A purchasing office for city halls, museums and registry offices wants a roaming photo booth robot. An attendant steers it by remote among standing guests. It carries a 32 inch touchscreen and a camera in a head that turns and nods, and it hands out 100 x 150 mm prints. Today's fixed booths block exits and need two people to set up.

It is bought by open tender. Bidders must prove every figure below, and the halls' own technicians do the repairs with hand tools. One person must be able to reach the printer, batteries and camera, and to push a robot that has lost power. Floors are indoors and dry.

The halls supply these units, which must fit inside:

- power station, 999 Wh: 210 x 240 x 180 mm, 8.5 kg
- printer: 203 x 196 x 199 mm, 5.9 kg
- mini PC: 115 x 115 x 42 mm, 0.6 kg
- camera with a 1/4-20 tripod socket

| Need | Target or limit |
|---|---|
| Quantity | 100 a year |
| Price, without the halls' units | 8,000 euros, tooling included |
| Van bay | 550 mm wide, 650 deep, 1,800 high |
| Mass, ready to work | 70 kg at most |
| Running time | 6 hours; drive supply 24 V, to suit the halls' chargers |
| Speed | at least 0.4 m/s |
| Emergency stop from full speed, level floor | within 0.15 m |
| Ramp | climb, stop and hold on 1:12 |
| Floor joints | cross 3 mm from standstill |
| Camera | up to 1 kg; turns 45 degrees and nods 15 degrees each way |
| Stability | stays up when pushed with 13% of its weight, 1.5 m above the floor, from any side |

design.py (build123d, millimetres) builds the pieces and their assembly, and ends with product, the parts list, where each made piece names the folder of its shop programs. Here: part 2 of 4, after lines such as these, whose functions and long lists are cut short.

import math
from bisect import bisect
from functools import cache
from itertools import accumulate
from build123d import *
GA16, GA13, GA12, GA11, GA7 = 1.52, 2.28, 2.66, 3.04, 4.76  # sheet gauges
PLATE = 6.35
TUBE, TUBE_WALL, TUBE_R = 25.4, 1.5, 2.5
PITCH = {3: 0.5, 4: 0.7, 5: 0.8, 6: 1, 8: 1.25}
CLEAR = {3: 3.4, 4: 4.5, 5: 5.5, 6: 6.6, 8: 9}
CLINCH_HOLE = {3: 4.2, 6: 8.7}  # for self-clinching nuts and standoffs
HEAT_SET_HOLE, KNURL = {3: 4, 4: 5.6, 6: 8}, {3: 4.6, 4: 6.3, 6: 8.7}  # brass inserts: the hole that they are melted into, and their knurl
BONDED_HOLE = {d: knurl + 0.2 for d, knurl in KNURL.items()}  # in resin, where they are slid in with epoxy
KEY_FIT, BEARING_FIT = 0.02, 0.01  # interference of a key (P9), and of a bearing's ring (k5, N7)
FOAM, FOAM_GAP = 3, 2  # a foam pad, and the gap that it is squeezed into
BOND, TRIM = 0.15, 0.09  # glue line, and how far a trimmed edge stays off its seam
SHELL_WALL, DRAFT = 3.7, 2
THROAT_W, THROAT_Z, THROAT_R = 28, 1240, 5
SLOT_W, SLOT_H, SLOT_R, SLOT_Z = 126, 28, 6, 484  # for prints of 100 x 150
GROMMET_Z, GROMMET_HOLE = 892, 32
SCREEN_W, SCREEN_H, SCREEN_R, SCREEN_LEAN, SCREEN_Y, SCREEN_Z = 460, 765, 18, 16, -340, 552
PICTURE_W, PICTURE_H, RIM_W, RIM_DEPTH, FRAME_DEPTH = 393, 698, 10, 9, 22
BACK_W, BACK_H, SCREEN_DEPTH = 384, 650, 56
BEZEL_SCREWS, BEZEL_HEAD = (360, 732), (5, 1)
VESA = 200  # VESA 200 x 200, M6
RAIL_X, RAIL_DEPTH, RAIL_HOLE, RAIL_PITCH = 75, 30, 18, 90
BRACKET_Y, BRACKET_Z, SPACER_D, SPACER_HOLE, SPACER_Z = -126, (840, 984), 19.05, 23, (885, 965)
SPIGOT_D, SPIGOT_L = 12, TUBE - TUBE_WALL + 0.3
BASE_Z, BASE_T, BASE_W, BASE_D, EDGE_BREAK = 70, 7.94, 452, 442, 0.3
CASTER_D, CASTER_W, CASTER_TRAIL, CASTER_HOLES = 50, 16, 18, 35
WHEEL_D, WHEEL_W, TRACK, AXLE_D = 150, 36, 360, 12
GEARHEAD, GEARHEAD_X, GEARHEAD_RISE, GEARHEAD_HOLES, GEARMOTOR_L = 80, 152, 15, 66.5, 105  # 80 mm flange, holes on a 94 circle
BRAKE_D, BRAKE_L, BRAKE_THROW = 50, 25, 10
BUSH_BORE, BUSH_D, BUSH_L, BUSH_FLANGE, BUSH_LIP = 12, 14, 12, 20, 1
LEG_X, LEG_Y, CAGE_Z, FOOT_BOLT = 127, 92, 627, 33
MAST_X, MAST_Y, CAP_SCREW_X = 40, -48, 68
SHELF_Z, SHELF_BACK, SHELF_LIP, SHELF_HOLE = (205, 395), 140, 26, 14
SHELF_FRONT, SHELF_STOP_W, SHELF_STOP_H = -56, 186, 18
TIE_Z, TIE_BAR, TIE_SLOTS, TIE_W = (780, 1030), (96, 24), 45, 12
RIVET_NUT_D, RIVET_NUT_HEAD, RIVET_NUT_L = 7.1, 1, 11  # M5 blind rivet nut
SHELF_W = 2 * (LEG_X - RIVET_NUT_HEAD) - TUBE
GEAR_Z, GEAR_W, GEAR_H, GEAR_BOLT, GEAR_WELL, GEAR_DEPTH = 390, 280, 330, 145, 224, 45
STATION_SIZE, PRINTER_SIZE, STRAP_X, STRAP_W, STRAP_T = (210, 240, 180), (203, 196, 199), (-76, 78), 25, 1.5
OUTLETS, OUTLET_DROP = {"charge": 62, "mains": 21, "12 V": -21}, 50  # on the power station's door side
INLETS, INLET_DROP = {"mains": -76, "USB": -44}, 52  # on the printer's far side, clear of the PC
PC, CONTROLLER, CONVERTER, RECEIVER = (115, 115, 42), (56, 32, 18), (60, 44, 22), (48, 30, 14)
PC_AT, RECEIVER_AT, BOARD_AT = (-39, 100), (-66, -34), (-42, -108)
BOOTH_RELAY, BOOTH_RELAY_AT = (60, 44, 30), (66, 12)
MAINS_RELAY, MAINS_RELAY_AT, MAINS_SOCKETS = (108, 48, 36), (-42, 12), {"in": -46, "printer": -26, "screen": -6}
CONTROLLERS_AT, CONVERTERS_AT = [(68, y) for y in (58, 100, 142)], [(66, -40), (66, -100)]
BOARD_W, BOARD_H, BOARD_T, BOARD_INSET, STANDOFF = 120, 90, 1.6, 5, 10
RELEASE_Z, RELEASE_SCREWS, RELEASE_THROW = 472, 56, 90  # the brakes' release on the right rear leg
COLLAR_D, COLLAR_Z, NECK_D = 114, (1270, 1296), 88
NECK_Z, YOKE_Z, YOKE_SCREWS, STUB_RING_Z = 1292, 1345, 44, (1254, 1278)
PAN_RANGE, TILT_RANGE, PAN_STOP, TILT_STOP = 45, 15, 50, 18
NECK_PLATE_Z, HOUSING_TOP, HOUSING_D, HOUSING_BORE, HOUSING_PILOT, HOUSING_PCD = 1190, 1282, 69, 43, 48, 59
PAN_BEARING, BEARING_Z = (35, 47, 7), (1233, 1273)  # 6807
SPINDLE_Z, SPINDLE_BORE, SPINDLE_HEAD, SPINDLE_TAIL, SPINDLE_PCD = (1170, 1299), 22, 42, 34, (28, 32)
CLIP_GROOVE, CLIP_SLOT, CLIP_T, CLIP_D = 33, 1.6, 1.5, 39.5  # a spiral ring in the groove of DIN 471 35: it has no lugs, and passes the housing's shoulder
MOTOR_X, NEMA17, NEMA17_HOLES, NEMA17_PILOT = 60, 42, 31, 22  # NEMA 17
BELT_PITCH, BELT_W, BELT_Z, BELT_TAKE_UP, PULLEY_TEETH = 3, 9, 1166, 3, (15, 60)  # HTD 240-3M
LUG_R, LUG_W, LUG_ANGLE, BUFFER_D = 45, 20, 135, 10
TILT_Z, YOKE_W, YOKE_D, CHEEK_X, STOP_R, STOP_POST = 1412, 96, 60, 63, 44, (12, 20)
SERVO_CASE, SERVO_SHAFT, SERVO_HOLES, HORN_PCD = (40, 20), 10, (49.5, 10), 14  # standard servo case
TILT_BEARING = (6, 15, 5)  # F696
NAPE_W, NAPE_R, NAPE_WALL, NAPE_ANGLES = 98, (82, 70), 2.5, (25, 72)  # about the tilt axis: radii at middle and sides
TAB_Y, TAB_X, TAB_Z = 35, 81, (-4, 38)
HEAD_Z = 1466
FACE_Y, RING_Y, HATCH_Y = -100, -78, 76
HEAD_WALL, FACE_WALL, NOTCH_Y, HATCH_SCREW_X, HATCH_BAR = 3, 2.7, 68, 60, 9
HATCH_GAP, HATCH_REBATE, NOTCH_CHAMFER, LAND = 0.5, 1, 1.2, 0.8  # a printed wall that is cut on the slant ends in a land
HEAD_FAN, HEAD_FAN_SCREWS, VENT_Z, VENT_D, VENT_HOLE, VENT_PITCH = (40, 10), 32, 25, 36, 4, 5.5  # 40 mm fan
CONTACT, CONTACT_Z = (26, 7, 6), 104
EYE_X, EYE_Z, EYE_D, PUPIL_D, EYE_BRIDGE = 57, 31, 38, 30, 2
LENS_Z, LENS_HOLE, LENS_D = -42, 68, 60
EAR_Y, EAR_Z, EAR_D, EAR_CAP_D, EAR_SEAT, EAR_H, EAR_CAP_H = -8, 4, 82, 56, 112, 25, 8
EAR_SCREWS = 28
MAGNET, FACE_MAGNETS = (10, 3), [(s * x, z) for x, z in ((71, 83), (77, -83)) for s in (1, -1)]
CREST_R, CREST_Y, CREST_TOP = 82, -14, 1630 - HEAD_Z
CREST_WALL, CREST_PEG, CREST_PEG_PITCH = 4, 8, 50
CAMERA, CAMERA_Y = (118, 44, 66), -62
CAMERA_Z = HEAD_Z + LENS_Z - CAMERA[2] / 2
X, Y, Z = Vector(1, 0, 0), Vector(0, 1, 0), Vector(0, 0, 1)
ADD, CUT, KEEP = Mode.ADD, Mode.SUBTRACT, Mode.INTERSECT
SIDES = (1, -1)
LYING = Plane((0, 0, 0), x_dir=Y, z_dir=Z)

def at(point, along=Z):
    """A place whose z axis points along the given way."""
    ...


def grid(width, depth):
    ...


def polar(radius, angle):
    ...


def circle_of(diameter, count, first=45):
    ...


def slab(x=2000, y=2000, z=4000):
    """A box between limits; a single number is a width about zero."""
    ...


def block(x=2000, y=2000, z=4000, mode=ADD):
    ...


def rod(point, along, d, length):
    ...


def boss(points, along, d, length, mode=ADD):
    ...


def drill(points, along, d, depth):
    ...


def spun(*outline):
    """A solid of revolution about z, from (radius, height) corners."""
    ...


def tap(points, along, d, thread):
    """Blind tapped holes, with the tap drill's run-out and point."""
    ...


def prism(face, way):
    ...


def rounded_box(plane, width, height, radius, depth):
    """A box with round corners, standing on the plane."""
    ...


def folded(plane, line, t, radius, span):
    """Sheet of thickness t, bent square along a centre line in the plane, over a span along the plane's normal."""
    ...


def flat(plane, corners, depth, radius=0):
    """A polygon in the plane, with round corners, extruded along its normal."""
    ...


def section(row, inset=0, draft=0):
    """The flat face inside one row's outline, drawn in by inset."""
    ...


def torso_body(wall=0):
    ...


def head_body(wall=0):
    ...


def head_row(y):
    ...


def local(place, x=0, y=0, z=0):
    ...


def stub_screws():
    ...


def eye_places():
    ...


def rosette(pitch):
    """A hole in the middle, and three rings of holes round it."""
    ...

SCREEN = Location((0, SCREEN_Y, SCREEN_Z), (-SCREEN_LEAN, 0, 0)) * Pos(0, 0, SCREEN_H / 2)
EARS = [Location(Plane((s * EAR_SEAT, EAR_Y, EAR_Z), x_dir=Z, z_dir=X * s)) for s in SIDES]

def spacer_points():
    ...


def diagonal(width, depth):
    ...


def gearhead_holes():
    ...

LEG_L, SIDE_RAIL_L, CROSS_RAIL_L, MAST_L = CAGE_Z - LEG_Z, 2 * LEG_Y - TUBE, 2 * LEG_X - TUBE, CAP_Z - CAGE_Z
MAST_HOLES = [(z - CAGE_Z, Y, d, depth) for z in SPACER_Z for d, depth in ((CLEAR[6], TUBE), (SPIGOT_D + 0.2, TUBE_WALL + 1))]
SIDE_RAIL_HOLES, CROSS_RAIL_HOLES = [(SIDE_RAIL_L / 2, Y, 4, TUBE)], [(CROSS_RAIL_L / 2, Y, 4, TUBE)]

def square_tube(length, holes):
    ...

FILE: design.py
def make_cross_rail():
    return square_tube(CROSS_RAIL_L, CROSS_RAIL_HOLES)


def make_mast():
    return square_tube(MAST_L, MAST_HOLES)


def make_foot():
    with BuildPart() as foot:
        add(flat(Plane.XY, [(-FOOT_BOLT - 14, -17.5), (18, -17.5), (18, 17.5), (-FOOT_BOLT - 14, 17.5)], PLATE, 4))
        drill([(-FOOT_BOLT, 0)], Z, CLEAR[8], PLATE)
    return foot.part


CAP_SCREWS = [(-CAP_SCREW_X, MAST_Y + 4), (0, MAST_Y - 6), (CAP_SCREW_X, MAST_Y + 4)]


def make_mast_cap():
    """Its back edge is hollowed for the spindle's pulley."""
    a, b = CAP_SCREW_X + 9, MAST_X + 19
    with BuildPart() as cap:
        add(flat(Plane.XY, [(-a, 17), (-a, -3), (-b, -17), (b, -17), (a, -3), (a, 17)], PLATE, 4))
        drill([(x, y - MAST_Y) for x, y in CAP_SCREWS], Z, 5, PLATE)
        drill([(0, -MAST_Y)], Z, HOUSING_D, PLATE)
    return cap.part


def make_shelf():
    """Its front is folded up as a stop; the leads pass through the gap that this leaves."""
    t, w, stop = GA16, (SHELF_W - GA16) / 2, SHELF_FRONT - 1.5 * GA16
    with BuildPart() as shelf:
        add(folded(Plane.XZ, [(-w, SHELF_LIP), (-w, -t / 2), (w, -t / 2), (w, SHELF_LIP)], t, t, (-SHELF_BACK, LEG_Y + TUBE / 2 - 1)))
        block(SHELF_STOP_W + 4, (-200, SHELF_FRONT + 3), mode=CUT)
        add(folded(Plane.YZ, [(SHELF_FRONT + 3, -t / 2), (stop, -t / 2), (stop, SHELF_STOP_H)], t, t, (-SHELF_STOP_W / 2, SHELF_STOP_W / 2)))
        drill([(-SHELF_W, s * LEG_Y, SHELF_HOLE) for s in SIDES], X, CLEAR[5], 2 * SHELF_W)
        with BuildSketch(Plane.XY.offset(-t)):
            with Locations((0, (SHELF_FRONT + SHELF_BACK) / 2)):
                with GridLocations(36, 90, 5, 2):
                    SlotOverall(50, 14, rotation=90)
        extrude(amount=t, mode=CUT)
    return shelf.part


def make_tie_bar():
    """Welded across the masts; the loom is strapped to it."""
    with BuildPart() as bar:
        with BuildSketch():
            RectangleRounded(*TIE_BAR, 3)
            with GridLocations(TIE_SLOTS + 1.5, 0, 2, 1):
                SlotOverall(TIE_W + 4.5, 3, rotation=90, mode=CUT)
        extrude(amount=GA12)
    return bar.part


def unit_holes(size):
    """The holes in a bought unit's two ears."""
    return [(s * (size[0] / 2 + 4.5), 0) for s in SIDES]


def gear_screws():
    units = [(PC, PC_AT), (RECEIVER, RECEIVER_AT), (BOOTH_RELAY, BOOTH_RELAY_AT), (MAINS_RELAY, MAINS_RELAY_AT),
             *((CONTROLLER, p) for p in CONTROLLERS_AT), *((CONVERTER, p) for p in CONVERTERS_AT)]
    return [(x + u, y + v) for size, (x, y) in units for u, v in unit_holes(size)]


def board_holes():
    return grid(BOARD_W - 2 * BOARD_INSET, BOARD_H - 2 * BOARD_INSET)


def gear_plate_holes():
    return gear_screws() + [(BOARD_AT[0] + x, BOARD_AT[1] + y) for x, y in board_holes()]


def make_gear_plate():
    """A tray on the front legs, which it braces. The electronics in it face the door, and are changed from there once printer and power station are drawn out."""
    t, w, ear = GA13, GEAR_WELL / 2, GEAR_DEPTH - GA13 / 2
    with BuildPart() as plate:
        add(folded(Plane.XZ, [(-GEAR_W / 2, ear), (-w, ear), (-w, -t / 2), (w, -t / 2), (w, ear), (GEAR_W / 2, ear)], t, t, (-GEAR_H / 2, GEAR_H / 2)))
        add(rounded_box(Plane.XY.offset(-t), GEAR_W, GEAR_H, 6, GEAR_DEPTH + t), mode=KEEP)
        drill(grid(2 * LEG_X, 2 * GEAR_BOLT), Z, CLEAR[5] + 0.7, GEAR_DEPTH)
        drill(gear_plate_holes(), -Z, CLINCH_HOLE[3], t)
    return plate.part


def make_control_board():
    with BuildPart() as board:
        with BuildSketch():
            Rectangle(BOARD_W, BOARD_H)
        extrude(amount=BOARD_T)
        drill(board_holes(), Z, 3.2, BOARD_T)
    return board.part


SPACER_L, BAR_THREAD = MAST_Y + TUBE / 2 - TUBE_WALL - BRACKET_Y, 17


def make_screen_spacer():
    """Its spigot passes the mast's front wall, and is screwed against the back one."""
    r, low = SPACER_D / 2, SPIGOT_D / 2
    with BuildPart() as bar:
        add(spun((0, 0), (low - 0.5, 0), (low, 0.5), (low, SPIGOT_L), (r, SPIGOT_L), (r, SPACER_L - 0.5), (r - 0.5, SPACER_L), (0, SPACER_L)))
        tap([(0, 0, 0)], Z, 6, BAR_THREAD)
        tap([(0, 0, SPACER_L)], -Z, 6, BAR_THREAD)
    return bar.part


def rail_screws():
    """Where the screen's rails are screwed to the chest bracket: (y, z)."""
    points = [local(SCREEN, 0, SCREEN_DEPTH + RAIL_HOLE, s * RAIL_PITCH / 2) for s in SIDES]
    return [(p.Y, p.Z) for p in points]


def make_chest_bracket():
    """A channel on the four spacers; its flanges are cut to the screen's lean."""
    t, w, middle = GA12, RAIL_X - GA12 / 2, sum(BRACKET_Z) / 2
    shift = Pos(0, -BRACKET_Y, -middle)
    with BuildPart() as bracket:
        add(folded(Plane.XY, [(-w, -90), (-w, -t / 2), (w, -t / 2), (w, -90)], t, t, (BRACKET_Z[0] - middle, BRACKET_Z[1] - middle)))
        add(shift * SCREEN * slab(y=(0, SCREEN_DEPTH + 5)), mode=CUT)
        drill([(x, 0, z - middle) for x, _, z in spacer_points()], -Y, CLEAR[6], t)
        drill([(0, 0, GROMMET_Z + 4 - middle)], -Y, 46, t)
        drill([(-RAIL_X, y - BRACKET_Y, z - middle) for y, z in rail_screws()], X, CLINCH_HOLE[6], 2 * RAIL_X)
    return bracket.part


def make_screen_rail():
    """An angle on one pair of the screen's VESA holes."""
    t, half = GA12, VESA / 2 + 14
    with BuildPart() as rail:
        add(folded(Plane.XY, [(VESA / 2 + 14, t / 2), (RAIL_X + t / 2, t / 2), (RAIL_X + t / 2, RAIL_DEPTH)], t, t, (-half, half)))
        drill([(VESA / 2, 0, s * VESA / 2) for s in SIDES], Y, CLEAR[6], t)
        drill([(RAIL_X, RAIL_HOLE, s * RAIL_PITCH / 2) for s in SIDES], X, CLEAR[6], t)
    return rail.part


# ================================================================ pan unit
BUFFER_ANGLE = PAN_STOP + math.degrees(math.asin((LUG_W + BUFFER_D) / 2 / LUG_R))
BUFFERS = [polar(LUG_R, LUG_ANGLE + s * BUFFER_ANGLE) for s in SIDES]
HOUSING_L, SPINDLE_L = HOUSING_TOP - NECK_PLATE_Z, SPINDLE_Z[1] - SPINDLE_Z[0]
HOUSING_SPIGOT, HOUSING_THREAD, SPINDLE_THREADS = 3, 12, (8, 11)


def motor_screws():
    return [(MOTOR_X + x, y) for x, y in grid(NEMA17_HOLES, NEMA17_HOLES)]


def make_neck_plate():
    """Carries the bearing housing and the stepper, whose slots tension the belt."""
    a, b, front = CAP_SCREW_X + 9, MAST_X + 19, MAST_Y - 17
    with BuildPart() as plate:
        add(flat(Plane.XY, [(-a, front + 14), (-b, front), (b, front), (a, front + 14), (MOTOR_X + 27, -24), (MOTOR_X + 27, 24), (24, 51), (-36, 51), (-a, -28)], PLATE, 8))
        with BuildSketch():
            with Locations((MOTOR_X, 0)):
                SlotCenterToCenter(BELT_TAKE_UP, NEMA17_PILOT + 0.5)
            with Locations(*motor_screws()):
                SlotCenterToCenter(BELT_TAKE_UP, CLEAR[3])
        extrude(amount=PLATE, mode=CUT)
        for d, points in ((HOUSING_PILOT + 0.3, [(0, 0)]), (CLEAR[4], circle_of(HOUSING_PCD, 4)), (CLEAR[5], CAP_SCREWS), (5, BUFFERS), (8, [polar(LUG_R, LUG_ANGLE)])):
            drill(points, Z, d, PLATE)
    return plate.part


def make_bearing_housing():
    r, bore, seat, pilot = HOUSING_D / 2, HOUSING_BORE / 2, PAN_BEARING[1] / 2, HOUSING_PILOT / 2
    shoulder = BEARING_Z[0] - NECK_PLATE_Z
    with BuildPart() as housing:
        add(spun((bore, -HOUSING_SPIGOT), (pilot - 0.5, -HOUSING_SPIGOT), (pilot, 0.5 - HOUSING_SPIGOT), (pilot, 0), (r, 0), (r, HOUSING_L - 1), (r - 1, HOUSING_L),
                 (seat + 0.5, HOUSING_L), (seat, HOUSING_L - 0.5), (seat, shoulder), (bore, shoulder)))
        tap(circle_of(HOUSING_PCD, 4), Z, 4, HOUSING_THREAD)
        tap([(x, y, HOUSING_L) for x, y in circle_of(HOUSING_PCD, 4)], -Z, 4, HOUSING_THREAD)
    return housing.part


SLEEVE_D, SLEEVE_BORE, SLEEVE_L = PAN_BEARING[1] - 0.2, HOUSING_BORE, BEARING_Z[1] - BEARING_Z[0] - PAN_BEARING[2]


def make_bearing_sleeve():
    """Holds the two outer rings apart."""
    with BuildPart() as sleeve:
        add(spun((SLEEVE_BORE / 2, 0), (SLEEVE_D / 2, 0), (SLEEVE_D / 2, SLEEVE_L), (SLEEVE_BORE / 2, SLEEVE_L)))
    return sleeve.part


def spindle_outline():
    """Radius and height, from the tail up: lead-in, circlip land, bearing seats, shoulder and head."""
    tail, seat, head = SPINDLE_TAIL / 2, (PAN_BEARING[0] + BEARING_FIT) / 2, SPINDLE_HEAD / 2
    land, shoulder = BEARING_Z[0] - SPINDLE_Z[0] - 6, BEARING_Z[1] + PAN_BEARING[2] - SPINDLE_Z[0]
    return [(tail - 0.5, 0), (tail, 0.5), (tail, land - 2), (seat, land), (seat, shoulder), (seat + 1.5, shoulder), (seat + 1.5, shoulder + 3),
            (head, shoulder + 3), (head, SPINDLE_L - 0.5), (head - 0.5, SPINDLE_L)]


def make_spindle():
    """Hollow, for the head's leads."""
    groove = BEARING_Z[0] - SPINDLE_Z[0]
    with BuildPart() as spindle:
        add(spun((SPINDLE_BORE / 2, 0), *spindle_outline(), (SPINDLE_BORE / 2, SPINDLE_L)))
        add(spun((CLIP_GROOVE / 2, groove), (30, groove), (30, groove - CLIP_SLOT), (CLIP_GROOVE / 2, groove - CLIP_SLOT)), mode=CUT)
        tap(circle_of(SPINDLE_PCD[0], 3, 0), Z, 3, SPINDLE_THREADS[0])
        tap([(x, y, SPINDLE_L) for x, y in circle_of(SPINDLE_PCD[1], 4, 0)], -Z, 4, SPINDLE_THREADS[1])
    return spindle.part


def pulley_radius(teeth):
    return teeth * BELT_PITCH / math.pi / 2 - 0.38


def toothed(teeth):
    """An HTD 3M pulley's rim between its two flanges; z = 0 is the belt's lower edge."""
    r = pulley_radius(teeth)
    with BuildPart() as pulley:
        with BuildSketch(Plane.XY.offset(-0.5)):
            Circle(r)
            with PolarLocations(r - 0.3, teeth):
                Circle(0.95, mode=CUT)
        extrude(amount=BELT_W + 1)
        boss([(0, 0, -1.8), (0, 0, BELT_W + 0.5)], Z, 2 * r + 4, 1.3)
    return pulley.part


def make_spindle_pulley():
    """Screwed to the spindle's tail; its lug meets the two buffers and carries the home magnet."""
    seat, top = SPINDLE_Z[0] - BELT_Z, BELT_W + 5
    with BuildPart() as pulley:
        add(toothed(PULLEY_TEETH[1]))
        boss([(0, 0, BELT_W + 1)], Z, 2 * pulley_radius(PULLEY_TEETH[1]) + 4, top - BELT_W - 1)
        add(Rot(0, 0, LUG_ANGLE) * slab((20, LUG_R + 5), LUG_W, (BELT_W + 0.5, top)))
        drill([(0, 0, seat)], Z, SPINDLE_TAIL + 0.5, 20)
        drill([(0, 0, -5)], Z, SPINDLE_BORE, 20)
        drill([(x, y, -5) for x, y in circle_of(SPINDLE_PCD[0], 3, 0)], Z, CLEAR[3], 20)
        drill([(*polar(LUG_R, LUG_ANGLE), top)], -Z, 6 + 2 * BOND, 3)
    return pulley.part


def make_stub_ring():
    """Joins the torso's halves at the top. It slides on the bearing housing, and so takes up any error in the shells' height.

    Its apron lies behind the notch at the throat."""
    (low, high), bore, hem = STUB_RING_Z, HOUSING_D / 2 + 0.3, THROAT_Z - 4
    with BuildPart() as ring:
        add(torso_body(SHELL_WALL + 0.25))
        add(slab(z=STUB_RING_Z) + slab(THROAT_W + 8, (-100, 0), (hem, low)), mode=KEEP)
        add(spun((0, hem), (bore + 1, hem), (bore + 1, low), (bore, low + 1), (bore, high), (0, high)), mode=CUT)
        add([p * rod((0, 0, 0), -Z, HEAT_SET_HOLE[3], 18) for p in stub_screws()], mode=CUT)
    return ring.part


def make_collar():
    """Caps the bearings, and hides the joint between torso and neck."""
    r, low, top, web = COLLAR_D / 2, COLLAR_Z[0] - HOUSING_TOP, COLLAR_Z[1] - HOUSING_TOP, 6
    spigot, cap = PAN_BEARING[1] / 2 - 0.3, BEARING_Z[1] + PAN_BEARING[2] - HOUSING_TOP
    with BuildPart() as collar:
        add(spun((HOUSING_BORE / 2, cap), (spigot, cap), (spigot, 0), (47, 0), (47, low), (r, low), (r, top),
                 (NECK_D / 2 + 1.2, top), (NECK_D / 2 + 1.2, web), (HOUSING_BORE / 2, web)))
        fillet(collar.edges().filter_by(GeomType.CIRCLE).group_by(SortBy.RADIUS)[-1], 2.5)
        drill(circle_of(HOUSING_PCD, 4), Z, CLEAR[4], web)
    return collar.part


def make_neck():
    """Screwed to the spindle's head; the yoke stands on its four bosses. A guard curved about the tilt axis closes the head's notch at the nape."""
    r, floor, top = NECK_D / 2, SPINDLE_Z[1] - NECK_Z, YOKE_Z - NECK_Z
    seat, (middle, sides), (first, last) = SPINDLE_HEAD / 2 + 0.25, NAPE_R, NAPE_ANGLES
    arcs = [[(-NAPE_W / 2, sides - t), (0, middle - t), (NAPE_W / 2, sides - t)] for t in (0, NAPE_WALL)]
    tilt = Axis((0, 0, TILT_Z - NECK_Z), X)
    with BuildPart() as guard:
        with BuildSketch(Plane(tilt.position).rotated((first - 90, 0, 0))):
            with BuildLine():
                for arc in arcs:
                    ThreePointArc(*arc)
                for end in (0, -1):
                    Line(arcs[0][end], arcs[1][end])
            make_face()
        revolve(axis=tilt, revolution_arc=last - first)
        block(y=(0, YOKE_D / 2 + 1.5), mode=CUT)
        drill([(0, 0, 0)], Z, NECK_D - 3, top + 5)
    with BuildPart() as neck:
        add(spun((seat + 0.5, 0), (r, 0), (r, top), (r - 3, top), (r - 3, floor + 6), (SPINDLE_BORE / 2, floor + 6), (SPINDLE_BORE / 2, floor), (seat, floor), (seat, 0.5)))
        add(guard.part)
        boss([(x, y, floor + 6) for x, y in grid(YOKE_SCREWS, YOKE_SCREWS)], Z, 12, top - floor - 6)
        add([Rot(0, 0, 45 + 90 * k) * slab((34, r - 1), 4, (floor + 6, top)) for k in range(4)])
        drill([(x, y, top) for x, y in grid(YOKE_SCREWS, YOKE_SCREWS)], -Z, HEAT_SET_HOLE[4], 12)
        drill([(x, y, floor) for x, y in circle_of(SPINDLE_PCD[1], 4, 0)], Z, CLEAR[4], 6)
    return neck.part


# ================================================================ tilt unit; the origin lies on the tilt axis
def servo_holes():
    return [(y, z - SERVO_SHAFT) for z, y in grid(*SERVO_HOLES)]


def make_yoke():
    """A fork with the servo in one leg and in the other the bearing and the curved slot that ends the tilt."""
    t, w, base, top, d = GA11, (YOKE_W - GA11) / 2, YOKE_Z - TILT_Z, 23, YOKE_D / 2
    with BuildPart() as yoke:
        add(folded(Plane.XZ, [(-w, top), (-w, base + t / 2), (w, base + t / 2), (w, top)], t, t, (-d, d)))
        side = [(d, base), (d, -STOP_R), (19, 16 - STOP_R), (19, top - 9), (10, top)]
        add(flat(Plane.YZ.offset(-YOKE_W), side + [(-y, z) for y, z in side[::-1]], 2 * YOKE_W), mode=KEEP)
        drill([(0, 0, base)], Z, SPINDLE_BORE + 4, t)
        drill([(x, y, base) for x, y in grid(YOKE_SCREWS, YOKE_SCREWS)], Z, CLEAR[4], t)
        block((w - t, w + t), SERVO_CASE[1] + 0.8, (-SERVO_SHAFT - SERVO_CASE[0] / 2 - 0.4, SERVO_SHAFT + 0.4), CUT)
        drill([(w - t, y, z) for y, z in servo_holes()], X, 3, 2 * t)
        drill([(t - w, 0, 0)], -X, TILT_BEARING[1] - BEARING_FIT, 2 * t)
        with BuildSketch(Plane.YZ.offset(t - w)):
            SlotArc(Edge.make_circle(STOP_R, start_angle=270 - TILT_STOP, end_angle=270 + TILT_STOP), STOP_POST[0] + 1.2)
        extrude(amount=-2 * t, mode=CUT)
    return yoke.part


def tab_screws():
    return [(s * TAB_X, z) for s in SIDES for z in TAB_Z]


def make_cradle():
    """The camera's shelf, with a cheek on each side of the yoke, two tabs for the head shell, and a tongue for the stop post."""
    t, w, floor = GA11, CHEEK_X + GA11 / 2, CAMERA_Z - TILT_Z
    front, back, low, high = CAMERA_Y - 26, CAMERA_Y + 24, TAB_Z[0] - 8, TAB_Z[1] + 8
    with BuildPart() as cradle:
        add(folded(Plane.XZ, [(-w, low), (-w, floor - t / 2), (w, floor - t / 2), (w, low)], t, t, (-back, -front)))
        for s in SIDES:
            add(folded(Plane.XY, [(s * w, front), (s * w, TAB_Y - t / 2), (s * (TAB_X + 8), TAB_Y - t / 2)], t, t, (low, high)))
        add(flat(Plane.YZ.offset(-100), [(front, low + 10), (-16, high), (front, high)], 200), mode=CUT)
        with BuildSketch(Plane.XY.offset(floor)):
            with Locations((0, CAMERA_Y)):
                SlotCenterToCenter(10, 6.6, rotation=90)
        extrude(amount=-t, mode=CUT)
        add(flat(Plane.YZ.offset(-CHEEK_X), [(-26, 0), (-15, -STOP_R - 12), (15, -STOP_R - 12), (26, 0)], -t, 5))
        drill([(-CHEEK_X, 0, 0)], -X, CLEAR[4], t)
        drill([(-CHEEK_X, 0, -STOP_R)], -X, CLEAR[6], t)
        drill([(CHEEK_X, y, z) for y, z in circle_of(HORN_PCD, 4)], X, CLEAR[3], t)
        drill([(x, TAB_Y, z) for x, z in tab_screws()], -Y, CLEAR[4], t)
    return cradle.part


def pivot_outline():
    """Radius and length, from the cheek inward: body, shoulder for the inner ring, journal."""
    shoulder, journal = CHEEK_X - YOKE_W / 2 - 1.2, (TILT_BEARING[0] + BEARING_FIT / 2) / 2
    return [(5.5, 0), (6, 0.5), (6, shoulder - 1), (4, shoulder - 1), (4, shoulder), (journal, shoulder), (journal, shoulder + 5.5), (journal - 0.5, shoulder + 6)]


PIVOT_THREAD = 8


def make_pivot_pin():
    with BuildPart() as pin:
        add(spun((0, 0), *pivot_outline(), (0, pivot_outline()[-1][1])))
        tap([(0, 0, 0)], Z, 4, PIVOT_THREAD)
    return pin.part


# ================================================================ head
def head_prism(y, inset, span):
    """A straight body with the head's outline at depth y, drawn in by inset."""
    return prism(LYING * section((span[0], *head_row(y)[1:]), inset), Y * (span[1] - span[0]))


def head_core(y, start, wall=0):
    """A straight body that runs back from start, with the head's section at depth y; with a wall, that of the room inside."""
    face = (head_body(wall) & slab(y=(y, 200))).faces().filter_by(Plane.XZ).sort_by(Axis.Y)[0]
    return prism(Pos(0, start - y, 0) * face, Y * 50)


def crest_pegs(z):
    return [(0, CREST_Y + s * CREST_PEG_PITCH / 2, z) for s in SIDES]


def shell_bosses():
    return [(x, TAB_Y, z + TILT_Z - HEAD_Z) for x, z in tab_screws()]


def magnet_points():
    return [(x, RING_Y, z) for x, z in FACE_MAGNETS]


def hatch_screws():
    return [(s * HATCH_SCREW_X, HATCH_Y, VENT_Z) for s in SIDES]


def head_fan_screws():
    return [(x, HATCH_Y - HATCH_BAR, VENT_Z + z) for x, z in diagonal(HEAD_FAN_SCREWS, HEAD_FAN_SCREWS)]

def contact_block(margin, span):
    """Round one half of the face's connector."""
    w, h = CONTACT[0] + 2 * margin, CONTACT[1] / 2 + margin
    return slab(w, tuple(RING_Y + y for y in span), (CONTACT_Z - h, CONTACT_Z + h))


def contact_pocket(side):
    """A seat in the shell (1) or the face ring (-1), with a window for the leads."""
    return [contact_block(BOND, (0, side * CONTACT[2])), contact_block(-1, (0, side * 14))]


def make_head_shell():
    """Open to the face and to the hatch; it slides over the neck from behind.

    Five arms carry the magnets and the connector for the face; a bar across the back carries the fan and the hatch, which lies in a rebate."""
    notch, peg = YOKE_W / 2 + 2.5, CREST_TOP - 40
    with BuildPart() as inner:
        boss(shell_bosses(), Y, 13, HATCH_Y - TAB_Y - 10)
        for x, y, z in shell_bosses():
            block((x, math.copysign(130, x)), (TAB_Y, HATCH_Y - 10), (z - 2, z + 2))
        block(260, (HATCH_Y - HATCH_BAR, HATCH_Y), (VENT_Z - 7, VENT_Z + 7))
        add(rounded_box(Plane((0, HATCH_Y, VENT_Z), x_dir=X, z_dir=-Y), HEAD_FAN[0] + 6, HEAD_FAN[0] + 6, 6, HATCH_BAR))
        add(contact_block(3, (0, 13)))
        block(12, (RING_Y + 6, RING_Y + 13), (CONTACT_Z, 160))
        add([ear * rod((0, 0, -5), Z, EAR_D + 7, 30) for ear in EARS])
        boss(magnet_points(), Y, MAGNET[0] + 5, 14)
        for x, y, z in magnet_points():
            block((x, math.copysign(130, x)), (y + 6, y + 13), (z - 6, z + 6))
        add(head_body(HEAD_WALL / 2), mode=KEEP)
    with BuildPart() as shell:
        add(head_body())
        block(y=(RING_Y, 200), mode=KEEP)
        add(head_core(HATCH_Y + HATCH_REBATE, HATCH_Y), mode=CUT)
        add(head_body(HEAD_WALL), mode=CUT)
        add(head_core(HATCH_Y - LAND, HATCH_Y - HATCH_BAR, HEAD_WALL), mode=CUT)
        add(inner.part)
        add([ear * rod((0, 0, 0), Z, EAR_D + 0.5, 30) for ear in EARS], mode=CUT)
        add([ear * rod((s * EAR_SCREWS / 2, 0, 0), -Z, BONDED_HOLE[3], 6) for ear in EARS for s in SIDES], mode=CUT)
        add([ear * rod((0, 0, 0), -Z, 12, 6) for ear in EARS], mode=CUT)
        block(2 * notch, (-200, NOTCH_Y - notch), (-200, -90), CUT)
        drill([(0, NOTCH_Y - notch, -200)], Z, 2 * notch, 110)
        chamfer(shell.edges().filter_by_position(Axis.Y, NOTCH_Y - 1, NOTCH_Y + 1).sort_by(Axis.Z)[0], NOTCH_CHAMFER)
        drill(shell_bosses(), Y, BONDED_HOLE[4], 12)
        drill(magnet_points(), Y, MAGNET[0] + 2 * BOND, MAGNET[1])
        add(contact_pocket(1), mode=CUT)
        drill(hatch_screws(), -Y, BONDED_HOLE[3], HATCH_BAR)
        drill(head_fan_screws(), Y, BONDED_HOLE[3], HATCH_BAR)
        drill([(0, HATCH_Y, VENT_Z)], -Y, VENT_D, HATCH_BAR)
        drill(crest_pegs(peg), Z, CLEAR[CREST_PEG], 60)
    return shell.part


def make_head_hatch():
    """A duct leads from the fan to its air holes; the air comes in under the chin, past the camera."""
    screws, duct, rim = hatch_screws(), VENT_D + 3, HATCH_Y + HATCH_GAP
    with BuildPart() as bosses:
        boss(screws, Y, 12, 30)
        add(at((0, rim, VENT_Z), Y) * make_ring(duct, duct + 4, 30))
        add(head_body(HEAD_WALL / 2), mode=KEEP)
    with BuildPart() as hatch:
        add(head_body())
        add(head_core(rim + LAND, rim), mode=KEEP)
        add(head_body(HEAD_WALL), mode=CUT)
        add(bosses.part)
        drill(screws, Y, CLEAR[3], 30)
        drill([(x, y + 3, z) for x, y, z in screws], Y, 6.6, 30)
        drill([(x, HATCH_Y, VENT_Z + z) for x, z in rosette(VENT_PITCH)], Y, VENT_HOLE, 30)
    return hatch.part


def make_crest():
    """A spherical blister on the crown, located by two pegs. Its edge ends in a land, square to its skin."""
    ball = Plane((0, CREST_Y, CREST_TOP - CREST_R), x_dir=-Z, z_dir=X)
    with BuildPart() as dome:
        add(Solid.make_sphere(CREST_R, ball) & slab(z=(CREST_TOP - 55, CREST_TOP + 1)))
        add(head_body(-BOND - LAND), mode=CUT)
    with BuildPart() as crest:
        thicken(dome.faces().filter_by(GeomType.SPHERE), amount=-CREST_WALL)
        add(head_body(-BOND), mode=CUT)
        boss(crest_pegs(CREST_TOP - 28), Z, CREST_PEG, 22)
    return crest.part


def make_face_ring():
    """The light's diffuser: a land for the face, a wall for the LED strip, and a lip that enters the shell.

    Four magnets hold it there, and spring contacts feed its lights: pulled at the chin, the whole face comes off for the camera."""
    with BuildPart() as bosses:
        boss(magnet_points(), -Y, MAGNET[0] + 8, 9)
        block(CONTACT[0] + 6, (RING_Y - 9, RING_Y), (CONTACT_Z - CONTACT[1] / 2 - 3, 130))
        add(head_prism(FACE_Y, 7.6, (FACE_Y, RING_Y + 1)), mode=KEEP)
        drill(magnet_points(), -Y, MAGNET[0] + 2 * BOND, MAGNET[1])
        add(contact_pocket(-1), mode=CUT)
    with BuildPart() as ring:
        add(head_body())
        block(y=(FACE_Y, RING_Y), mode=KEEP)
        add(head_body(HEAD_WALL) & slab(y=(FACE_Y + 2.5, 0)), mode=CUT)
        add(head_prism(FACE_Y, 7, (FACE_Y + 1, RING_Y - 2)))
        add(head_prism(RING_Y, 3.9, (RING_Y - 4, RING_Y + 4)) - head_prism(RING_Y, 6, (RING_Y - 5, RING_Y + 5)))
        add(head_prism(FACE_Y, 9, (FACE_Y - 1, RING_Y)), mode=CUT)
        block(NECK_D, (RING_Y, 0), (-200, 0), CUT)
        add(bosses.part)
    return ring.part


def make_visor():
    with BuildPart() as face:
        add(head_body())
        block(y=(-200, FACE_Y - TRIM), mode=KEEP)
        add(head_body(FACE_WALL), mode=CUT)
        drill([(0, 0, LENS_Z)], -Y, LENS_HOLE, 200)
        add([eye * rod((0, 0, 5), -Z, EYE_D, 20) for eye in eye_places()], mode=CUT)
    return face.part


def make_lens_hood():
    """Lines the lens opening, and keeps the ring's light out of the lens."""
    with BuildPart() as hood:
        boss([(0, FACE_Y - 14, LENS_Z)], -Y, LENS_HOLE - 2 * BOND, 40)
        drill([(0, 0, LENS_Z)], -Y, LENS_D + 3, 200)
        add(head_body(-0.6), mode=KEEP)
    return hood.part


EYE_DEPTH, PUPIL_T = 9, 3


def make_eye_ring():
    r, pupil = EYE_D / 2 - BOND, PUPIL_D / 2 + BOND
    with BuildPart() as eye:
        add(spun((0, -PUPIL_T), (pupil, -PUPIL_T), (pupil, 0), (r - 0.6, 0), (r, -0.6), (r, -EYE_DEPTH), (12, -EYE_DEPTH), (12, -PUPIL_T - 2), (0, -PUPIL_T - 2)))
        block(y=EYE_BRIDGE + 2 * BOND, z=(-PUPIL_T, 0), mode=CUT)
    return eye.part


def make_pupil():
    """Its two bridges cross the eye's ring, left and right."""
    with BuildPart() as pupil:
        with BuildSketch():
            Circle(PUPIL_D / 2)
            Rectangle(EYE_D - 1, EYE_BRIDGE)
        extrude(amount=PUPIL_T)
    return pupil.part


def make_ear_ring():
    """A diffuser over the ear's LED ring; its two screws lie under the cap."""
    r, cap, screws = EAR_D / 2, EAR_CAP_D / 2, [(s * EAR_SCREWS / 2, 0, 0) for s in SIDES]
    with BuildPart() as ear:
        with BuildSketch(Plane.XZ):
            with BuildLine():
                Polyline((r - 2.5, 11), (r - 2.5, 0), (r, 0), (r, 11))
                RadiusArc((r, 11), (cap, EAR_H), -26)
                Polyline((cap, EAR_H), (cap - 4, EAR_H), (cap - 4, EAR_H - 3), (0, EAR_H - 3), (0, EAR_H - 5.5), (cap - 2, EAR_H - 5.5))
                RadiusArc((cap - 2, EAR_H - 5.5), (r - 2.5, 11), 24)
            make_face()
        revolve(axis=Axis.Z)
        boss(screws, Z, 10, EAR_H - 5)
        drill(screws, Z, CLEAR[3], EAR_H)
        drill([(x, y, 5) for x, y, _ in screws], Z, 6.6, EAR_H)
    return ear.part


def make_ear_cap():
    r, spigot = EAR_CAP_D / 2, EAR_CAP_D / 2 - 4 - BOND
    with BuildPart() as cap:
        with BuildSketch(Plane.XZ):
            with BuildLine():
                Polyline((0, EAR_CAP_H - 2.5), (spigot - 2.5, 0), (spigot - 2.5, -2.8), (spigot, -2.8), (spigot, 0), (r, 0), (r, 1))
                TangentArc((0, EAR_CAP_H), (r, 1), tangent=(1, 0))
                Line((0, EAR_CAP_H), (0, EAR_CAP_H - 2.5))
            make_face()
        revolve(axis=Axis.Z)
    return cap.part


# ================================================================ standard parts
SCREW_HEADS = {"ISO4762": {3: (5.5, 3, 2.5), 4: (7, 4, 3), 5: (8.5, 5, 4), 6: (10, 6, 5), 8: (13, 8, 6)},
               "ISO7380": {3: (5.7, 1.65, 2), 4: (7.6, 2.2, 2.5), 5: (9.5, 2.75, 3), 6: (10.5, 3.3, 4)},
               "ISO10642": {3: (6.72, 1.86, 2), 4: (8.96, 2.48, 2.5)}, "TAPPING": {2.9: (5.5, 2.4, 2)}}
NUTS = {"ISO7040 M8": (13, 6.8, 9.2), "ISO7040 M6": (10, 5.2, 7), "ISO4035 M8x1": (13, 4, 4)}
WASHERS = {"ISO7089 M4": (4.3, 9, 0.8), "ISO7089 M6": (6.4, 12, 1.6), "ISO7089 M8": (8.4, 16, 1.6)}
HEX_HEADS = {8: (13, 5.3)}
CLINCH_BODY = {3: (6.3, 1.5), 6: (11, 4)}
INSERTS = {"HEATSET": HEAT_SET_HOLE, "BONDED": KNURL}


def hexagon(across, span):
    return flat(Plane.XY.offset(span[0]), circle_of(across / math.cos(math.pi / 6), 6, 0), span[1] - span[0])


@cache
def standard(name):
    """A screw, nut, washer, insert or magnet, by its designation."""
    kind, size = name.split()
    d, length = [*map(float, size.lstrip("M").split("x")), 0][:2]
    r = d / 2
    with BuildPart() as part:
        if kind in SCREW_HEADS:
            across, high, key = SCREW_HEADS[kind][d]
            head, tip = across / 2, [(0, -length), (0.76 * r, -length), (r, 0.24 * r - length)]
            top = {"ISO4762": [(r, 0), (head, 0), (head, 0.9 * high), (head - 0.1 * high, high), (0, high)], "ISO10642": [(r, -high), (head, 0), (0, 0)]}.get(
                kind, [(r, 0), (head, 0), (head, 0.15 * high), (0.88 * head, 0.45 * high), (0.66 * head, 0.78 * high), (0.45 * head, high), (0, high)])
            add(spun(*tip, *top))
            add(hexagon(key, (top[-1][1] - 0.55 * high, top[-1][1])), mode=CUT)
        elif kind == "ISO4017":
            across, high = HEX_HEADS[d]
            add([hexagon(across, (0, high)), spun((0, -length), (0.76 * r, -length), (r, 0.24 * r - length), (r, 0), (0, 0))])
        elif name in NUTS:
            across, body, high = NUTS[name]
            add([hexagon(across, (0, body)), rod((0, 0, 0), Z, 0.9 * across, high)])
            drill([(0, 0, 0)], Z, d, high)
        elif kind == "CLINCH":
            (across, high), shank = CLINCH_BODY[d], CLINCH_HOLE[d] / 2
            add(spun((r, -0.9), (shank, -0.9), (shank, 0), (across / 2, 0), (across / 2, high), (r, high)))
        elif kind in INSERTS:
            add(Pos(0, 0, -length) * make_ring(d, INSERTS[kind][d], length))
        elif kind == "STANDOFF":
            add(spun((r, 0), (CLINCH_HOLE[d] / 2, 0), (CLINCH_HOLE[d] / 2, length), (r, length)))
        elif name in WASHERS:
            add(make_ring(*WASHERS[name]))
        elif kind == "ISO4026":
            add(rod((0, 0, 0), -Z, d, length) - hexagon(r, (-2, 0)))
        else:
            add(spun((0, 0), (r - 0.2, 0), (r, 0.2), (r, length - 0.2), (r - 0.2, length), (0, length)))
    return part.part


def thread(male, d, pitch, start, end):
    return {"male": male, "d": d, "pitch": pitch, "from": list(Vector(start)), "to": list(Vector(end))}


def tapped(points, along, d, depth):
    return [thread(False, d, PITCH[d], p, Vector(p) + along * depth) for p in points]


def make_ring(bore, outside, width):
    with BuildPart() as ring:
        add(spun((bore / 2, 0), (outside / 2, 0), (outside / 2, width), (bore / 2, width)))
    return ring.part


def make_outer_ring(inner, bearing, flange=0):
    """A sealed ball bearing's outer ring, with the balls and seals."""
    _, outside, width = bearing
    r, land = inner / 2 + 0.2, (inner + outside) / 4
    with BuildPart() as ring:
        add(spun((r, 0.3), (land, 0.3), (land, 0), (outside / 2, 0), (outside / 2, width), (land, width), (land, width - 0.3), (r, width - 0.3)))
        if flange:
            add(make_ring(outside - 1, outside + 2, flange))
    return ring.part


def make_clip(groove, outside, t, gap):
    with BuildPart() as clip:
        add(make_ring(groove, outside, t))
        block((0, outside), gap, mode=CUT)
    return clip.part


def make_rivet_nut():
    r = RIVET_NUT_D / 2
    with BuildPart() as nut:
        add(spun((2.5, -RIVET_NUT_L), (r, -RIVET_NUT_L), (r, 0), (5, 0), (5, RIVET_NUT_HEAD), (2.5, RIVET_NUT_HEAD)))
    return nut.part


def make_panel_nut(d):
    with BuildPart() as nut:
        add(hexagon(d + 4, (-4, 0)))
        drill([(0, 0, 0)], -Z, d, 4)
    return nut.part


# ================================================================ bought units: drives
HUB = (8, 38)  # the wheel's hub along the axle, from the gearhead's face
KEY = (13, 33)  # DIN 6885 A 4 x 4 x 20
MOTOR_GLAND = (-88, 0, GEARHEAD_RISE + 46)
BRAKE_PIVOT = (7.5 - GEARMOTOR_L - BRAKE_L, 0, GEARHEAD_RISE)
BOWDEN_D, BOWDEN_Y, BOWDEN_Z, SHEATH_STOP = 4, 18, GEARHEAD_RISE + 49, (-102, -96)


def make_gearmotor():
    """The brake sits on the motor's tail; an eye on the tail is the stop for the sheath of its release cable."""
    face, tail = Plane((0, 0, GEARHEAD_RISE), x_dir=Y, z_dir=-X), -GEARMOTOR_L - BRAKE_L
    with BuildPart() as motor:
        add([rounded_box(face, GEARHEAD, GEARHEAD, 6, 44), rounded_box(face.offset(44), GEARHEAD - 1, GEARHEAD - 1, 6, 10)])
        add(face * spun((0, 54), (38, 54), (38, GEARMOTOR_L - 12), (36, GEARMOTOR_L - 12), (36, GEARMOTOR_L - 3), (33, GEARMOTOR_L), (0, GEARMOTOR_L)))
        boss([(tail, 0, GEARHEAD_RISE)], X, BRAKE_D, BRAKE_L)
        block(SHEATH_STOP, (BOWDEN_Y - 5, BOWDEN_Y + 5), (GEARHEAD_RISE, BOWDEN_Z + 5))
        drill([(SHEATH_STOP[0], BOWDEN_Y, BOWDEN_Z)], X, BOWDEN_D + 0.2, SHEATH_STOP[1] - SHEATH_STOP[0])
        for s in SIDES:
            drill([Y * s * BRAKE_D / 2 + BRAKE_PIVOT], Y * -s, 3.1, 5)
        boss([(0, 0, 0)], X, 34.6, 4)
        boss([MOTOR_GLAND], -Z, 12, 12)
        drill([(4, 0, 0)], -X, 15.1, 34)
        drill([(0, y, z) for y, z in gearhead_holes()], -X, 5, 16)
    return motor.part


def make_brake_lever():
    """The brake's hand release: a stirrup that lifts the armature off the disc. The brake's own springs bring it back."""
    x, _, z = BRAKE_PIVOT
    r = BRAKE_D / 2
    with BuildPart() as lever:
        add(at((x - 1.5, 0, z), X) * make_ring(BRAKE_D + 3, BRAKE_D + 11, 3))
        block(z=(z, BOWDEN_Z), mode=KEEP)
        block((x - 1.5, x + 1.5), (BOWDEN_Y - 5, BOWDEN_Y + 5), (z + r - 1, BOWDEN_Z + 5))
        drill([(x - 1.5, BOWDEN_Y, BOWDEN_Z)], X, BOWDEN_D, 3)
        for s in SIDES:
            add(at(BRAKE_PIVOT, Y * s) * spun((0, r - 4.5), (1.5, r - 4.5), (1.5, r + 0.1), (3.5, r + 0.1), (3.5, r + 6), (0, r + 6)))
    return lever.part


RELEASE_CASE, RELEASE_PIVOT, RELEASE_DRUM, RELEASE_ARM = (21, 36, 36), 17, 8, 42
RELEASE_CABLES = [(s * 5, RELEASE_PIVOT + (RELEASE_DRUM + BOWDEN_D) / 2) for s in SIDES]


def make_release_housing():
    """Holds the drum for two cables, a detent for each end of the throw, and a switch. The origin lies between its two screws."""
    w, d, h = RELEASE_CASE
    with BuildPart() as housing:
        add([rounded_box(Plane((-w / 2, d / 2, 0), x_dir=Y, z_dir=X), d, h, 2, w), rounded_box(Plane.XZ.offset(-EAR_T), 16, RELEASE_SCREWS + 14, 4, EAR_T)])
        drill([(0, 0, s * RELEASE_SCREWS / 2) for s in SIDES], Y, CLEAR[5], EAR_T)
        drill([(w / 2, RELEASE_PIVOT, 0)], -X, RELEASE_DRUM + 0.1, w - 3)
        drill(RELEASE_CABLES, -Z, BOWDEN_D + 0.4, h / 2)
    return housing.part


def make_release_lever():
    """Down, the brakes work. Up, it holds both open, and its switch keeps the drives off."""
    face = RELEASE_CASE[0] / 2 + 0.1
    y, z = polar(RELEASE_ARM, -RELEASE_THROW / 2)
    with BuildPart() as lever:
        with BuildSketch(Plane.YZ.offset(face)):
            with Locations((RELEASE_PIVOT + y / 2, z / 2)):
                SlotCenterToCenter(RELEASE_ARM, 12, rotation=-RELEASE_THROW / 2)
        extrude(amount=4)
        boss([(face, RELEASE_PIVOT, 0)], -X, RELEASE_DRUM, RELEASE_CASE[0] - 3)
        add(at((face + 4, RELEASE_PIVOT + y, z), X) * spun((0, -6), (5, -6), (7, -4), (7, 4), (5, 6), (0, 6)))
    return lever.part


def make_gearmotor_shaft():
    with BuildPart() as shaft:
        add(at((0, 0, 0), X) * spun((0, -29.9), (7.5, -29.9), (7.5, HUB[0]), (AXLE_D / 2, HUB[0]), (AXLE_D / 2, HUB[1] - 1.5), (AXLE_D / 2 - 0.5, HUB[1] - 1), (0, HUB[1] - 1)))
        block(KEY, 4 - KEY_FIT, (AXLE_D / 2 - 2.5, AXLE_D), CUT)
        drill([(HUB[1], 0, 0)], -X, 5, 14)
    return shaft.part


def make_bush():
    """The origin lies under the flange."""
    with BuildPart() as bush:
        add([make_ring(BUSH_BORE, BUSH_FLANGE, BUSH_LIP), Pos(0, 0, BUSH_LIP - BUSH_L) * make_ring(BUSH_BORE, BUSH_D + 0.04, BUSH_L)])
    return bush.part


def make_key():
    with BuildPart() as key:
        block(KEY, 4, (AXLE_D / 2 - 2.5, AXLE_D / 2 + 1.5))
    return key.part


WHEEL_IN, WHEEL_OUT, RIM_R = (TRACK - WHEEL_W) / 2 - GEARHEAD_X, (TRACK + WHEEL_W) / 2 - GEARHEAD_X, 56


def make_wheel_hub():
    bore, middle = AXLE_D / 2 + 0.02, (WHEEL_IN + WHEEL_OUT) / 2
    with BuildPart() as hub:
        add(at((0, 0, 0), X) * spun((bore, HUB[0]), (16, HUB[0]), (16, middle - 3), (RIM_R - 4, middle - 3), (RIM_R - 4, WHEEL_IN), (RIM_R, WHEEL_IN),
                                    (RIM_R, WHEEL_OUT), (RIM_R - 4, WHEEL_OUT), (RIM_R - 4, middle + 3), (16, middle + 3), (16, HUB[1]), (bore, HUB[1])))
        block(y=4.04, z=(0, AXLE_D / 2 + 1.8), mode=CUT)
        drill([(0, y, z) for y, z in circle_of(70, 6)], X, 20, WHEEL_OUT)
    return hub.part


def make_tyre(bore, outside, span, shoulder):
    with BuildPart() as tyre:
        add(at((span[0], 0, 0), X) * make_ring(bore, outside, span[1] - span[0]))
        fillet(tyre.edges().filter_by(GeomType.CIRCLE).group_by(SortBy.RADIUS)[-1], shoulder)
    return tyre.part


CASTER_PLATE = 2.5


def make_caster_plate():
    with BuildPart() as plate:
        add(rounded_box(Plane.XY.offset(BASE_Z - CASTER_PLATE), CASTER_HOLES + 11, CASTER_HOLES + 11, 5, CASTER_PLATE))
        boss([(0, 0, BASE_Z)], -Z, 30, 9)
        drill([(0, 0, BASE_Z - 9)], Z, 8.1, 6)
        drill([(x, y, BASE_Z) for x, y in grid(CASTER_HOLES, CASTER_HOLES)], -Z, CLEAR[5], CASTER_PLATE)
    return plate.part


def make_caster_fork():
    top, leg, axle = BASE_Z - 9.1, CASTER_W / 2 + 1, CASTER_D / 2
    side = [(-12, top - 3), (-10, top - 14), (CASTER_TRAIL - 5, axle - 6), (CASTER_TRAIL + 7, axle - 4), (12, top - 3)]
    with BuildPart() as fork:
        boss([(0, 0, top)], -Z, 34, 6)
        boss([(0, 0, top)], Z, 8, 6)
        add([flat(Plane.YZ.offset(x), side, 2, 2) for x in (leg, -leg - 2)])
        boss([(-leg - 3, CASTER_TRAIL, axle)], X, 6, 2 * leg + 6)
    return fork.part


def make_stepper():
    with BuildPart() as motor:
        add([rounded_box(Plane.XY.offset(z), NEMA17 - step, NEMA17 - step, 5 + 3 * step, high) for z, step, high in ((0, 0, 8), (8, 1, 22), (30, 0, 8))])
        boss([(0, 0, 0)], -Z, NEMA17_PILOT, 2)
        block(16, (0, NEMA17 / 2 + 6), (30, 37))
        drill([(0, 0, -2)], Z, 5.1, 32)
        drill(grid(NEMA17_HOLES, NEMA17_HOLES), Z, 3, 5)
    return motor.part


def make_stepper_shaft():
    with BuildPart() as shaft:
        boss([(0, 0, -24)], Z, 5, 53.9)
        block((2, 3), z=(-24, -6), mode=CUT)
    return shaft.part


SET_SCREW_Z = BELT_W + 4.4


def make_motor_pulley():
    with BuildPart() as pulley:
        add(toothed(PULLEY_TEETH[0]))
        boss([(0, 0, BELT_W + 1)], Z, 16, 6)
        drill([(0, 0, -5)], Z, 5.02, 30)
        drill([(0, 0, SET_SCREW_Z)], X, 3, 10)
    return pulley.part


def make_belt():
    small, large = (pulley_radius(teeth) + 0.01 for teeth in PULLEY_TEETH)
    wrap = math.degrees(math.acos((large - small) / MOTOR_X))
    with BuildPart() as belt:
        for back, mode in ((1.3, ADD), (0, CUT)):
            (a, b), (c, d) = polar(large + back, wrap), polar(small + back, wrap)
            with BuildSketch():
                with BuildLine():
                    ThreePointArc((a, b), (-large - back, 0), (a, -b))
                    ThreePointArc((MOTOR_X + c, d), (MOTOR_X + small + back, 0), (MOTOR_X + c, -d))
                    for s in SIDES:
                        Line((a, s * b), (MOTOR_X + c, s * d))
                make_face()
            extrude(amount=BELT_W, mode=mode)
    return belt.part


def make_buffer():
    with BuildPart() as buffer:
        add(spun((0, -6), (2.5, -6), (2.5, 0), (BUFFER_D / 2, 0), (BUFFER_D / 2, 10), (0, 10)))
    return buffer.part


def make_home_sensor():
    with BuildPart() as sensor:
        add(spun((0, -2), (4, -2), (4, 28), (2.5, 28), (2.5, 32), (0, 32)))
    return sensor.part


SERVO_EAR, HORN_X = 2.5, CHEEK_X - 3.7


def make_servo():
    face, length = YOKE_W / 2, SERVO_CASE[0]
    with BuildPart() as servo:
        add(rounded_box(Plane((face - 28, 0, -SERVO_SHAFT), x_dir=Y, z_dir=X), SERVO_CASE[1], length, 2, 38))
        add(rounded_box(Plane((face, 0, -SERVO_SHAFT), x_dir=Y, z_dir=X), SERVO_CASE[1] - 1, SERVO_HOLES[0] + 6, 2, SERVO_EAR))
        boss([(face, 0, 0)], X, 13, HORN_X - 0.3 - face)
        drill([(face, 0, 0)], X, 6.1, 20)
        drill([(face, y, z) for y, z in servo_holes()], X, CLEAR[3], SERVO_EAR)
    return servo.part


def make_servo_horn():
    with BuildPart() as horn:
        boss([(YOKE_W / 2 + 0.1, 0, 0)], X, 6, 12)
        boss([(HORN_X, 0, 0)], X, 21, CHEEK_X - HORN_X)
        drill([(HORN_X, y, z) for y, z in circle_of(HORN_PCD, 4)], X, 3, 4)
    return horn.part


# ================================================================ bought units: screen, camera and booth equipment
def screen_slab(width, height, radius, span):
    return rounded_box(Plane((0, span[0], 0), x_dir=-X, z_dir=Y), width, height, radius, span[1] - span[0])


def vesa_holes():
    return [(x, SCREEN_DEPTH, z) for x, z in grid(VESA, VESA)]


def bezel_screws():
    return [(x, 0, z) for x, z in grid(*BEZEL_SCREWS)]


def make_bezel_screw():
    with BuildPart() as screw:
        boss([(0, 0, 0)], -Z, *BEZEL_HEAD)
        add(hexagon(2, (-0.6, 0)), mode=CUT)
    return screw.part


def make_screen_case():
    with BuildPart() as case:
        add([screen_slab(SCREEN_W - 2 * RIM_W, SCREEN_H - 2 * RIM_W, SCREEN_R - RIM_W, (0, RIM_DEPTH)), screen_slab(SCREEN_W, SCREEN_H, SCREEN_R, (RIM_DEPTH, FRAME_DEPTH)),
             screen_slab(BACK_W, BACK_H, 3, (FRAME_DEPTH, SCREEN_DEPTH))])
        block(PICTURE_W, (0, 8), PICTURE_H, CUT)
        block(64, (SCREEN_DEPTH, SCREEN_DEPTH + 6), (-22, 12))
        drill(vesa_holes(), -Y, 6, 12)
        drill(bezel_screws(), Y, *BEZEL_HEAD)
        add([slab((x - 2, x + 2), (SCREEN_DEPTH - 3, SCREEN_DEPTH), (s * 240, s * 295)) for x in range(-140, 141, 20) for s in SIDES], mode=CUT)
    return case.part


def make_screen_panel():
    with BuildPart() as panel:
        block(PICTURE_W - 0.4, (0, 8), PICTURE_H - 0.4)
    return panel.part


def make_screen_rim():
    with BuildPart() as rim:
        add(screen_slab(SCREEN_W, SCREEN_H, SCREEN_R, (0, RIM_DEPTH)))
        fillet(rim.edges().group_by(Axis.Y)[0], 4)
        add(screen_slab(SCREEN_W - 2 * RIM_W, SCREEN_H - 2 * RIM_W, SCREEN_R - RIM_W, (0, RIM_DEPTH)), mode=CUT)
    return rim.part


LENS_L = 48


def make_camera():
    """The origin is the tripod socket, 1/4-20 UNC."""
    (w, d, h), r = CAMERA, LENS_D / 2
    with BuildPart() as camera:
        add(rounded_box(Plane.XY, w, d, 7, h))
        add(rounded_box(Plane((12 - w / 2, -d / 2, 0)), 22, 22, 8, h - 6))
        boss([(-38, 4, h)], Z, 18, 5)
        block((-38, -22), (0, d / 2 + 2), (h - 20, h - 12))
        add(at((0, -d / 2, h / 2), -Y) * spun((0, 0), (r, 0), (r, LENS_L - 16), (r - 3, LENS_L - 16), (r - 3, LENS_L), (r - 6, LENS_L), (r - 7, LENS_L - 3),
                                              (r - 12, LENS_L - 3), (r - 15, LENS_L - 6), (r - 15, LENS_L - 9), (0, LENS_L - 9)))
        drill([(0, 0, 0)], Z, 6.35, 7)
    return camera.part


def make_lens_glass():
    with BuildPart() as glass:
        Cylinder(LENS_D / 2 - 15.1, 6, align=(Align.CENTER, Align.CENTER, Align.MIN))
        add(Solid.make_sphere(34, Plane((0, 0, -28))), mode=KEEP)
    return glass.part


def make_tripod_screw():
    with BuildPart() as screw:
        add(spun((0, -8), (3.175, -8), (3.175, 0), (10, 0), (10, 6), (0, 6)))
    return screw.part


EARTH_POST = (72, 0, 75)


def make_power_station():
    w, d, h = STATION_SIZE
    with BuildPart() as station:
        add(rounded_box(Plane((0, -d / 2, 0)), w, d, 16, h))
        add([slab((x - 18, x + 18), (-3, 0), (h - OUTLET_DROP - 18, h - OUTLET_DROP + 18)) for x in OUTLETS.values()] + [slab(80, (-1, 0), (30, 75))], mode=CUT)
        boss([EARTH_POST], Y, 8, 6)
    return station.part


def make_printer():
    w, d, h = PRINTER_SIZE
    mouth = SLOT_Z + 4 - SHELF_Z[1]
    with BuildPart() as printer:
        add(rounded_box(Plane((0, -d / 2, 0)), w, d, 10, h))
        add([slab(118, (-25, 0), (mouth - 3, mouth + 5)), slab(160, (-2, 0), (8, 60))], mode=CUT)
        add([slab((x - 12, x + 12), (-d - 5, -d), (h - INLET_DROP - 8, h - INLET_DROP + 8)) for x in INLETS.values()])
    return printer.part


def make_strap(size):
    """Webbing drawn tight fore and aft round a shelf and what stands on it. It is closed, and opened, on the door's side."""
    stop, end, face = SHELF_FRONT - 2 * GA16, SHELF_BACK, SHELF_FRONT + size[1]
    under = [(end, -GA16), *[(face, 0)] * (face > end)]
    with BuildPart() as strap:
        with BuildSketch(Plane.YZ):
            inside = Polygon((stop, -GA16), *under, (face, size[2]), (SHELF_FRONT, size[2]), (stop, SHELF_STOP_H), align=None)
            offset(amount=STRAP_T)
            add(inside, mode=CUT)
        extrude(amount=STRAP_W / 2, both=True)
    return strap.part


def make_pad(width, length):
    """Self-adhesive foam, before it is squeezed."""
    with BuildPart() as pad:
        block(width, length, (0, FOAM))
    return pad.part


def make_loom_strap():
    """Round the leads between the masts, and through the two slots of a tie bar; the origin lies on the bar's front face."""
    w, d = TIE_SLOTS - STRAP_T, 29
    with BuildPart() as strap:
        with BuildSketch():
            inside = Rectangle(w, d, align=(Align.CENTER, Align.MIN))
            offset(amount=STRAP_T)
            add(inside, mode=CUT)
        extrude(amount=TIE_W / 2, both=True)
    return strap.part


# ================================================================ bought units: electrics
SOCKET, EAR_T, UNIT_EAR = 4, 2.5, 3.5
DRIVER, RELAY, TERMINALS, CHARGE_FUSE = (118, 76, 32), (32, 32, 32), (42, 26, 18), (40, 22, 20)
COUPLER, COUPLER_Z, COUPLER_NOSE = (22, 24, 22), 10, 8  # a skirt socket or plug


def unit_sockets(size):
    return [(s * (size[0] / 2 - 10), 0) for s in SIDES]


def make_unit(size):
    """A cased module, with a socket on top and a mounting ear at each end."""
    w, h, depth = size
    with BuildPart() as unit:
        add([rounded_box(Plane.XY, w, h, 4, depth), rounded_box(Plane.XY, w + 18, 14, 4, UNIT_EAR)])
        add([rounded_box(Plane((x, y, depth)), 12, 18, 1, SOCKET) for x, y in unit_sockets(size)])
        drill(unit_holes(size), Z, CLEAR[3], UNIT_EAR)
    return unit.part


def make_mains_relay():
    """Three keyed mains sockets stand at one end. The coil's socket stands 37 mm from them at the other, behind a barrier."""
    w, h, depth = MAINS_RELAY
    coil = unit_sockets(MAINS_RELAY)[0][0]
    with BuildPart() as unit:
        add([rounded_box(Plane.XY, w, h, 4, depth), rounded_box(Plane.XY, w + 18, 14, 4, UNIT_EAR)])
        add([rounded_box(Plane((x, 0, depth)), 14, 28, 3, 2 * SOCKET) for x in MAINS_SOCKETS.values()])
        add(rounded_box(Plane((coil, 0, depth)), 12, 10, 1, SOCKET))
        block((coil - 14, coil - 12), h, (depth, depth + 3 * SOCKET))
        drill(unit_holes(MAINS_RELAY), Z, CLEAR[3], UNIT_EAR)
    return unit.part


def make_flanged_unit(size, pitch):
    """A cased module with a terminal strip on top, on a flange with two holes."""
    w, h, depth = size
    with BuildPart() as unit:
        add([rounded_box(Plane.XY, w, h, 2, depth - SOCKET), rounded_box(Plane.XY, w - 6, h - 8, 1, depth), rounded_box(Plane.XY, pitch + 12, 16, 4, EAR_T)])
        drill([(s * pitch / 2, 0) for s in SIDES], Z, CLEAR[4], EAR_T)
    return unit.part


def make_skirt_socket(key):
    """On an ear for one screw, with its mouth upward. The two sockets have their keys on opposite sides."""
    w, d, h = COUPLER
    with BuildPart() as socket:
        add([rounded_box(Plane((0, d / 2, COUPLER_Z)), w, d, 2, h), slab(16, (0, EAR_T), (-8, COUPLER_Z))])
        add(Pos(0, 0, COUPLER_Z + h) * coupler_nose(key, 0.1), mode=CUT)
        drill([(0, 0, 0)], Y, CLEAR[5], EAR_T)
    return socket.part


def coupler_nose(key, play=0):
    w, d = COUPLER[0] / 2 - 3 + play, COUPLER[1] / 2 - 3 + play
    corners = [(-w, -d), (w, -d), (w, d - 6), (w - 6, d), (-w, d)]
    return flat(Plane((0, COUPLER[1] / 2, -COUPLER_NOSE)), [(key * x, y) for x, y in corners][::key], COUPLER_NOSE)
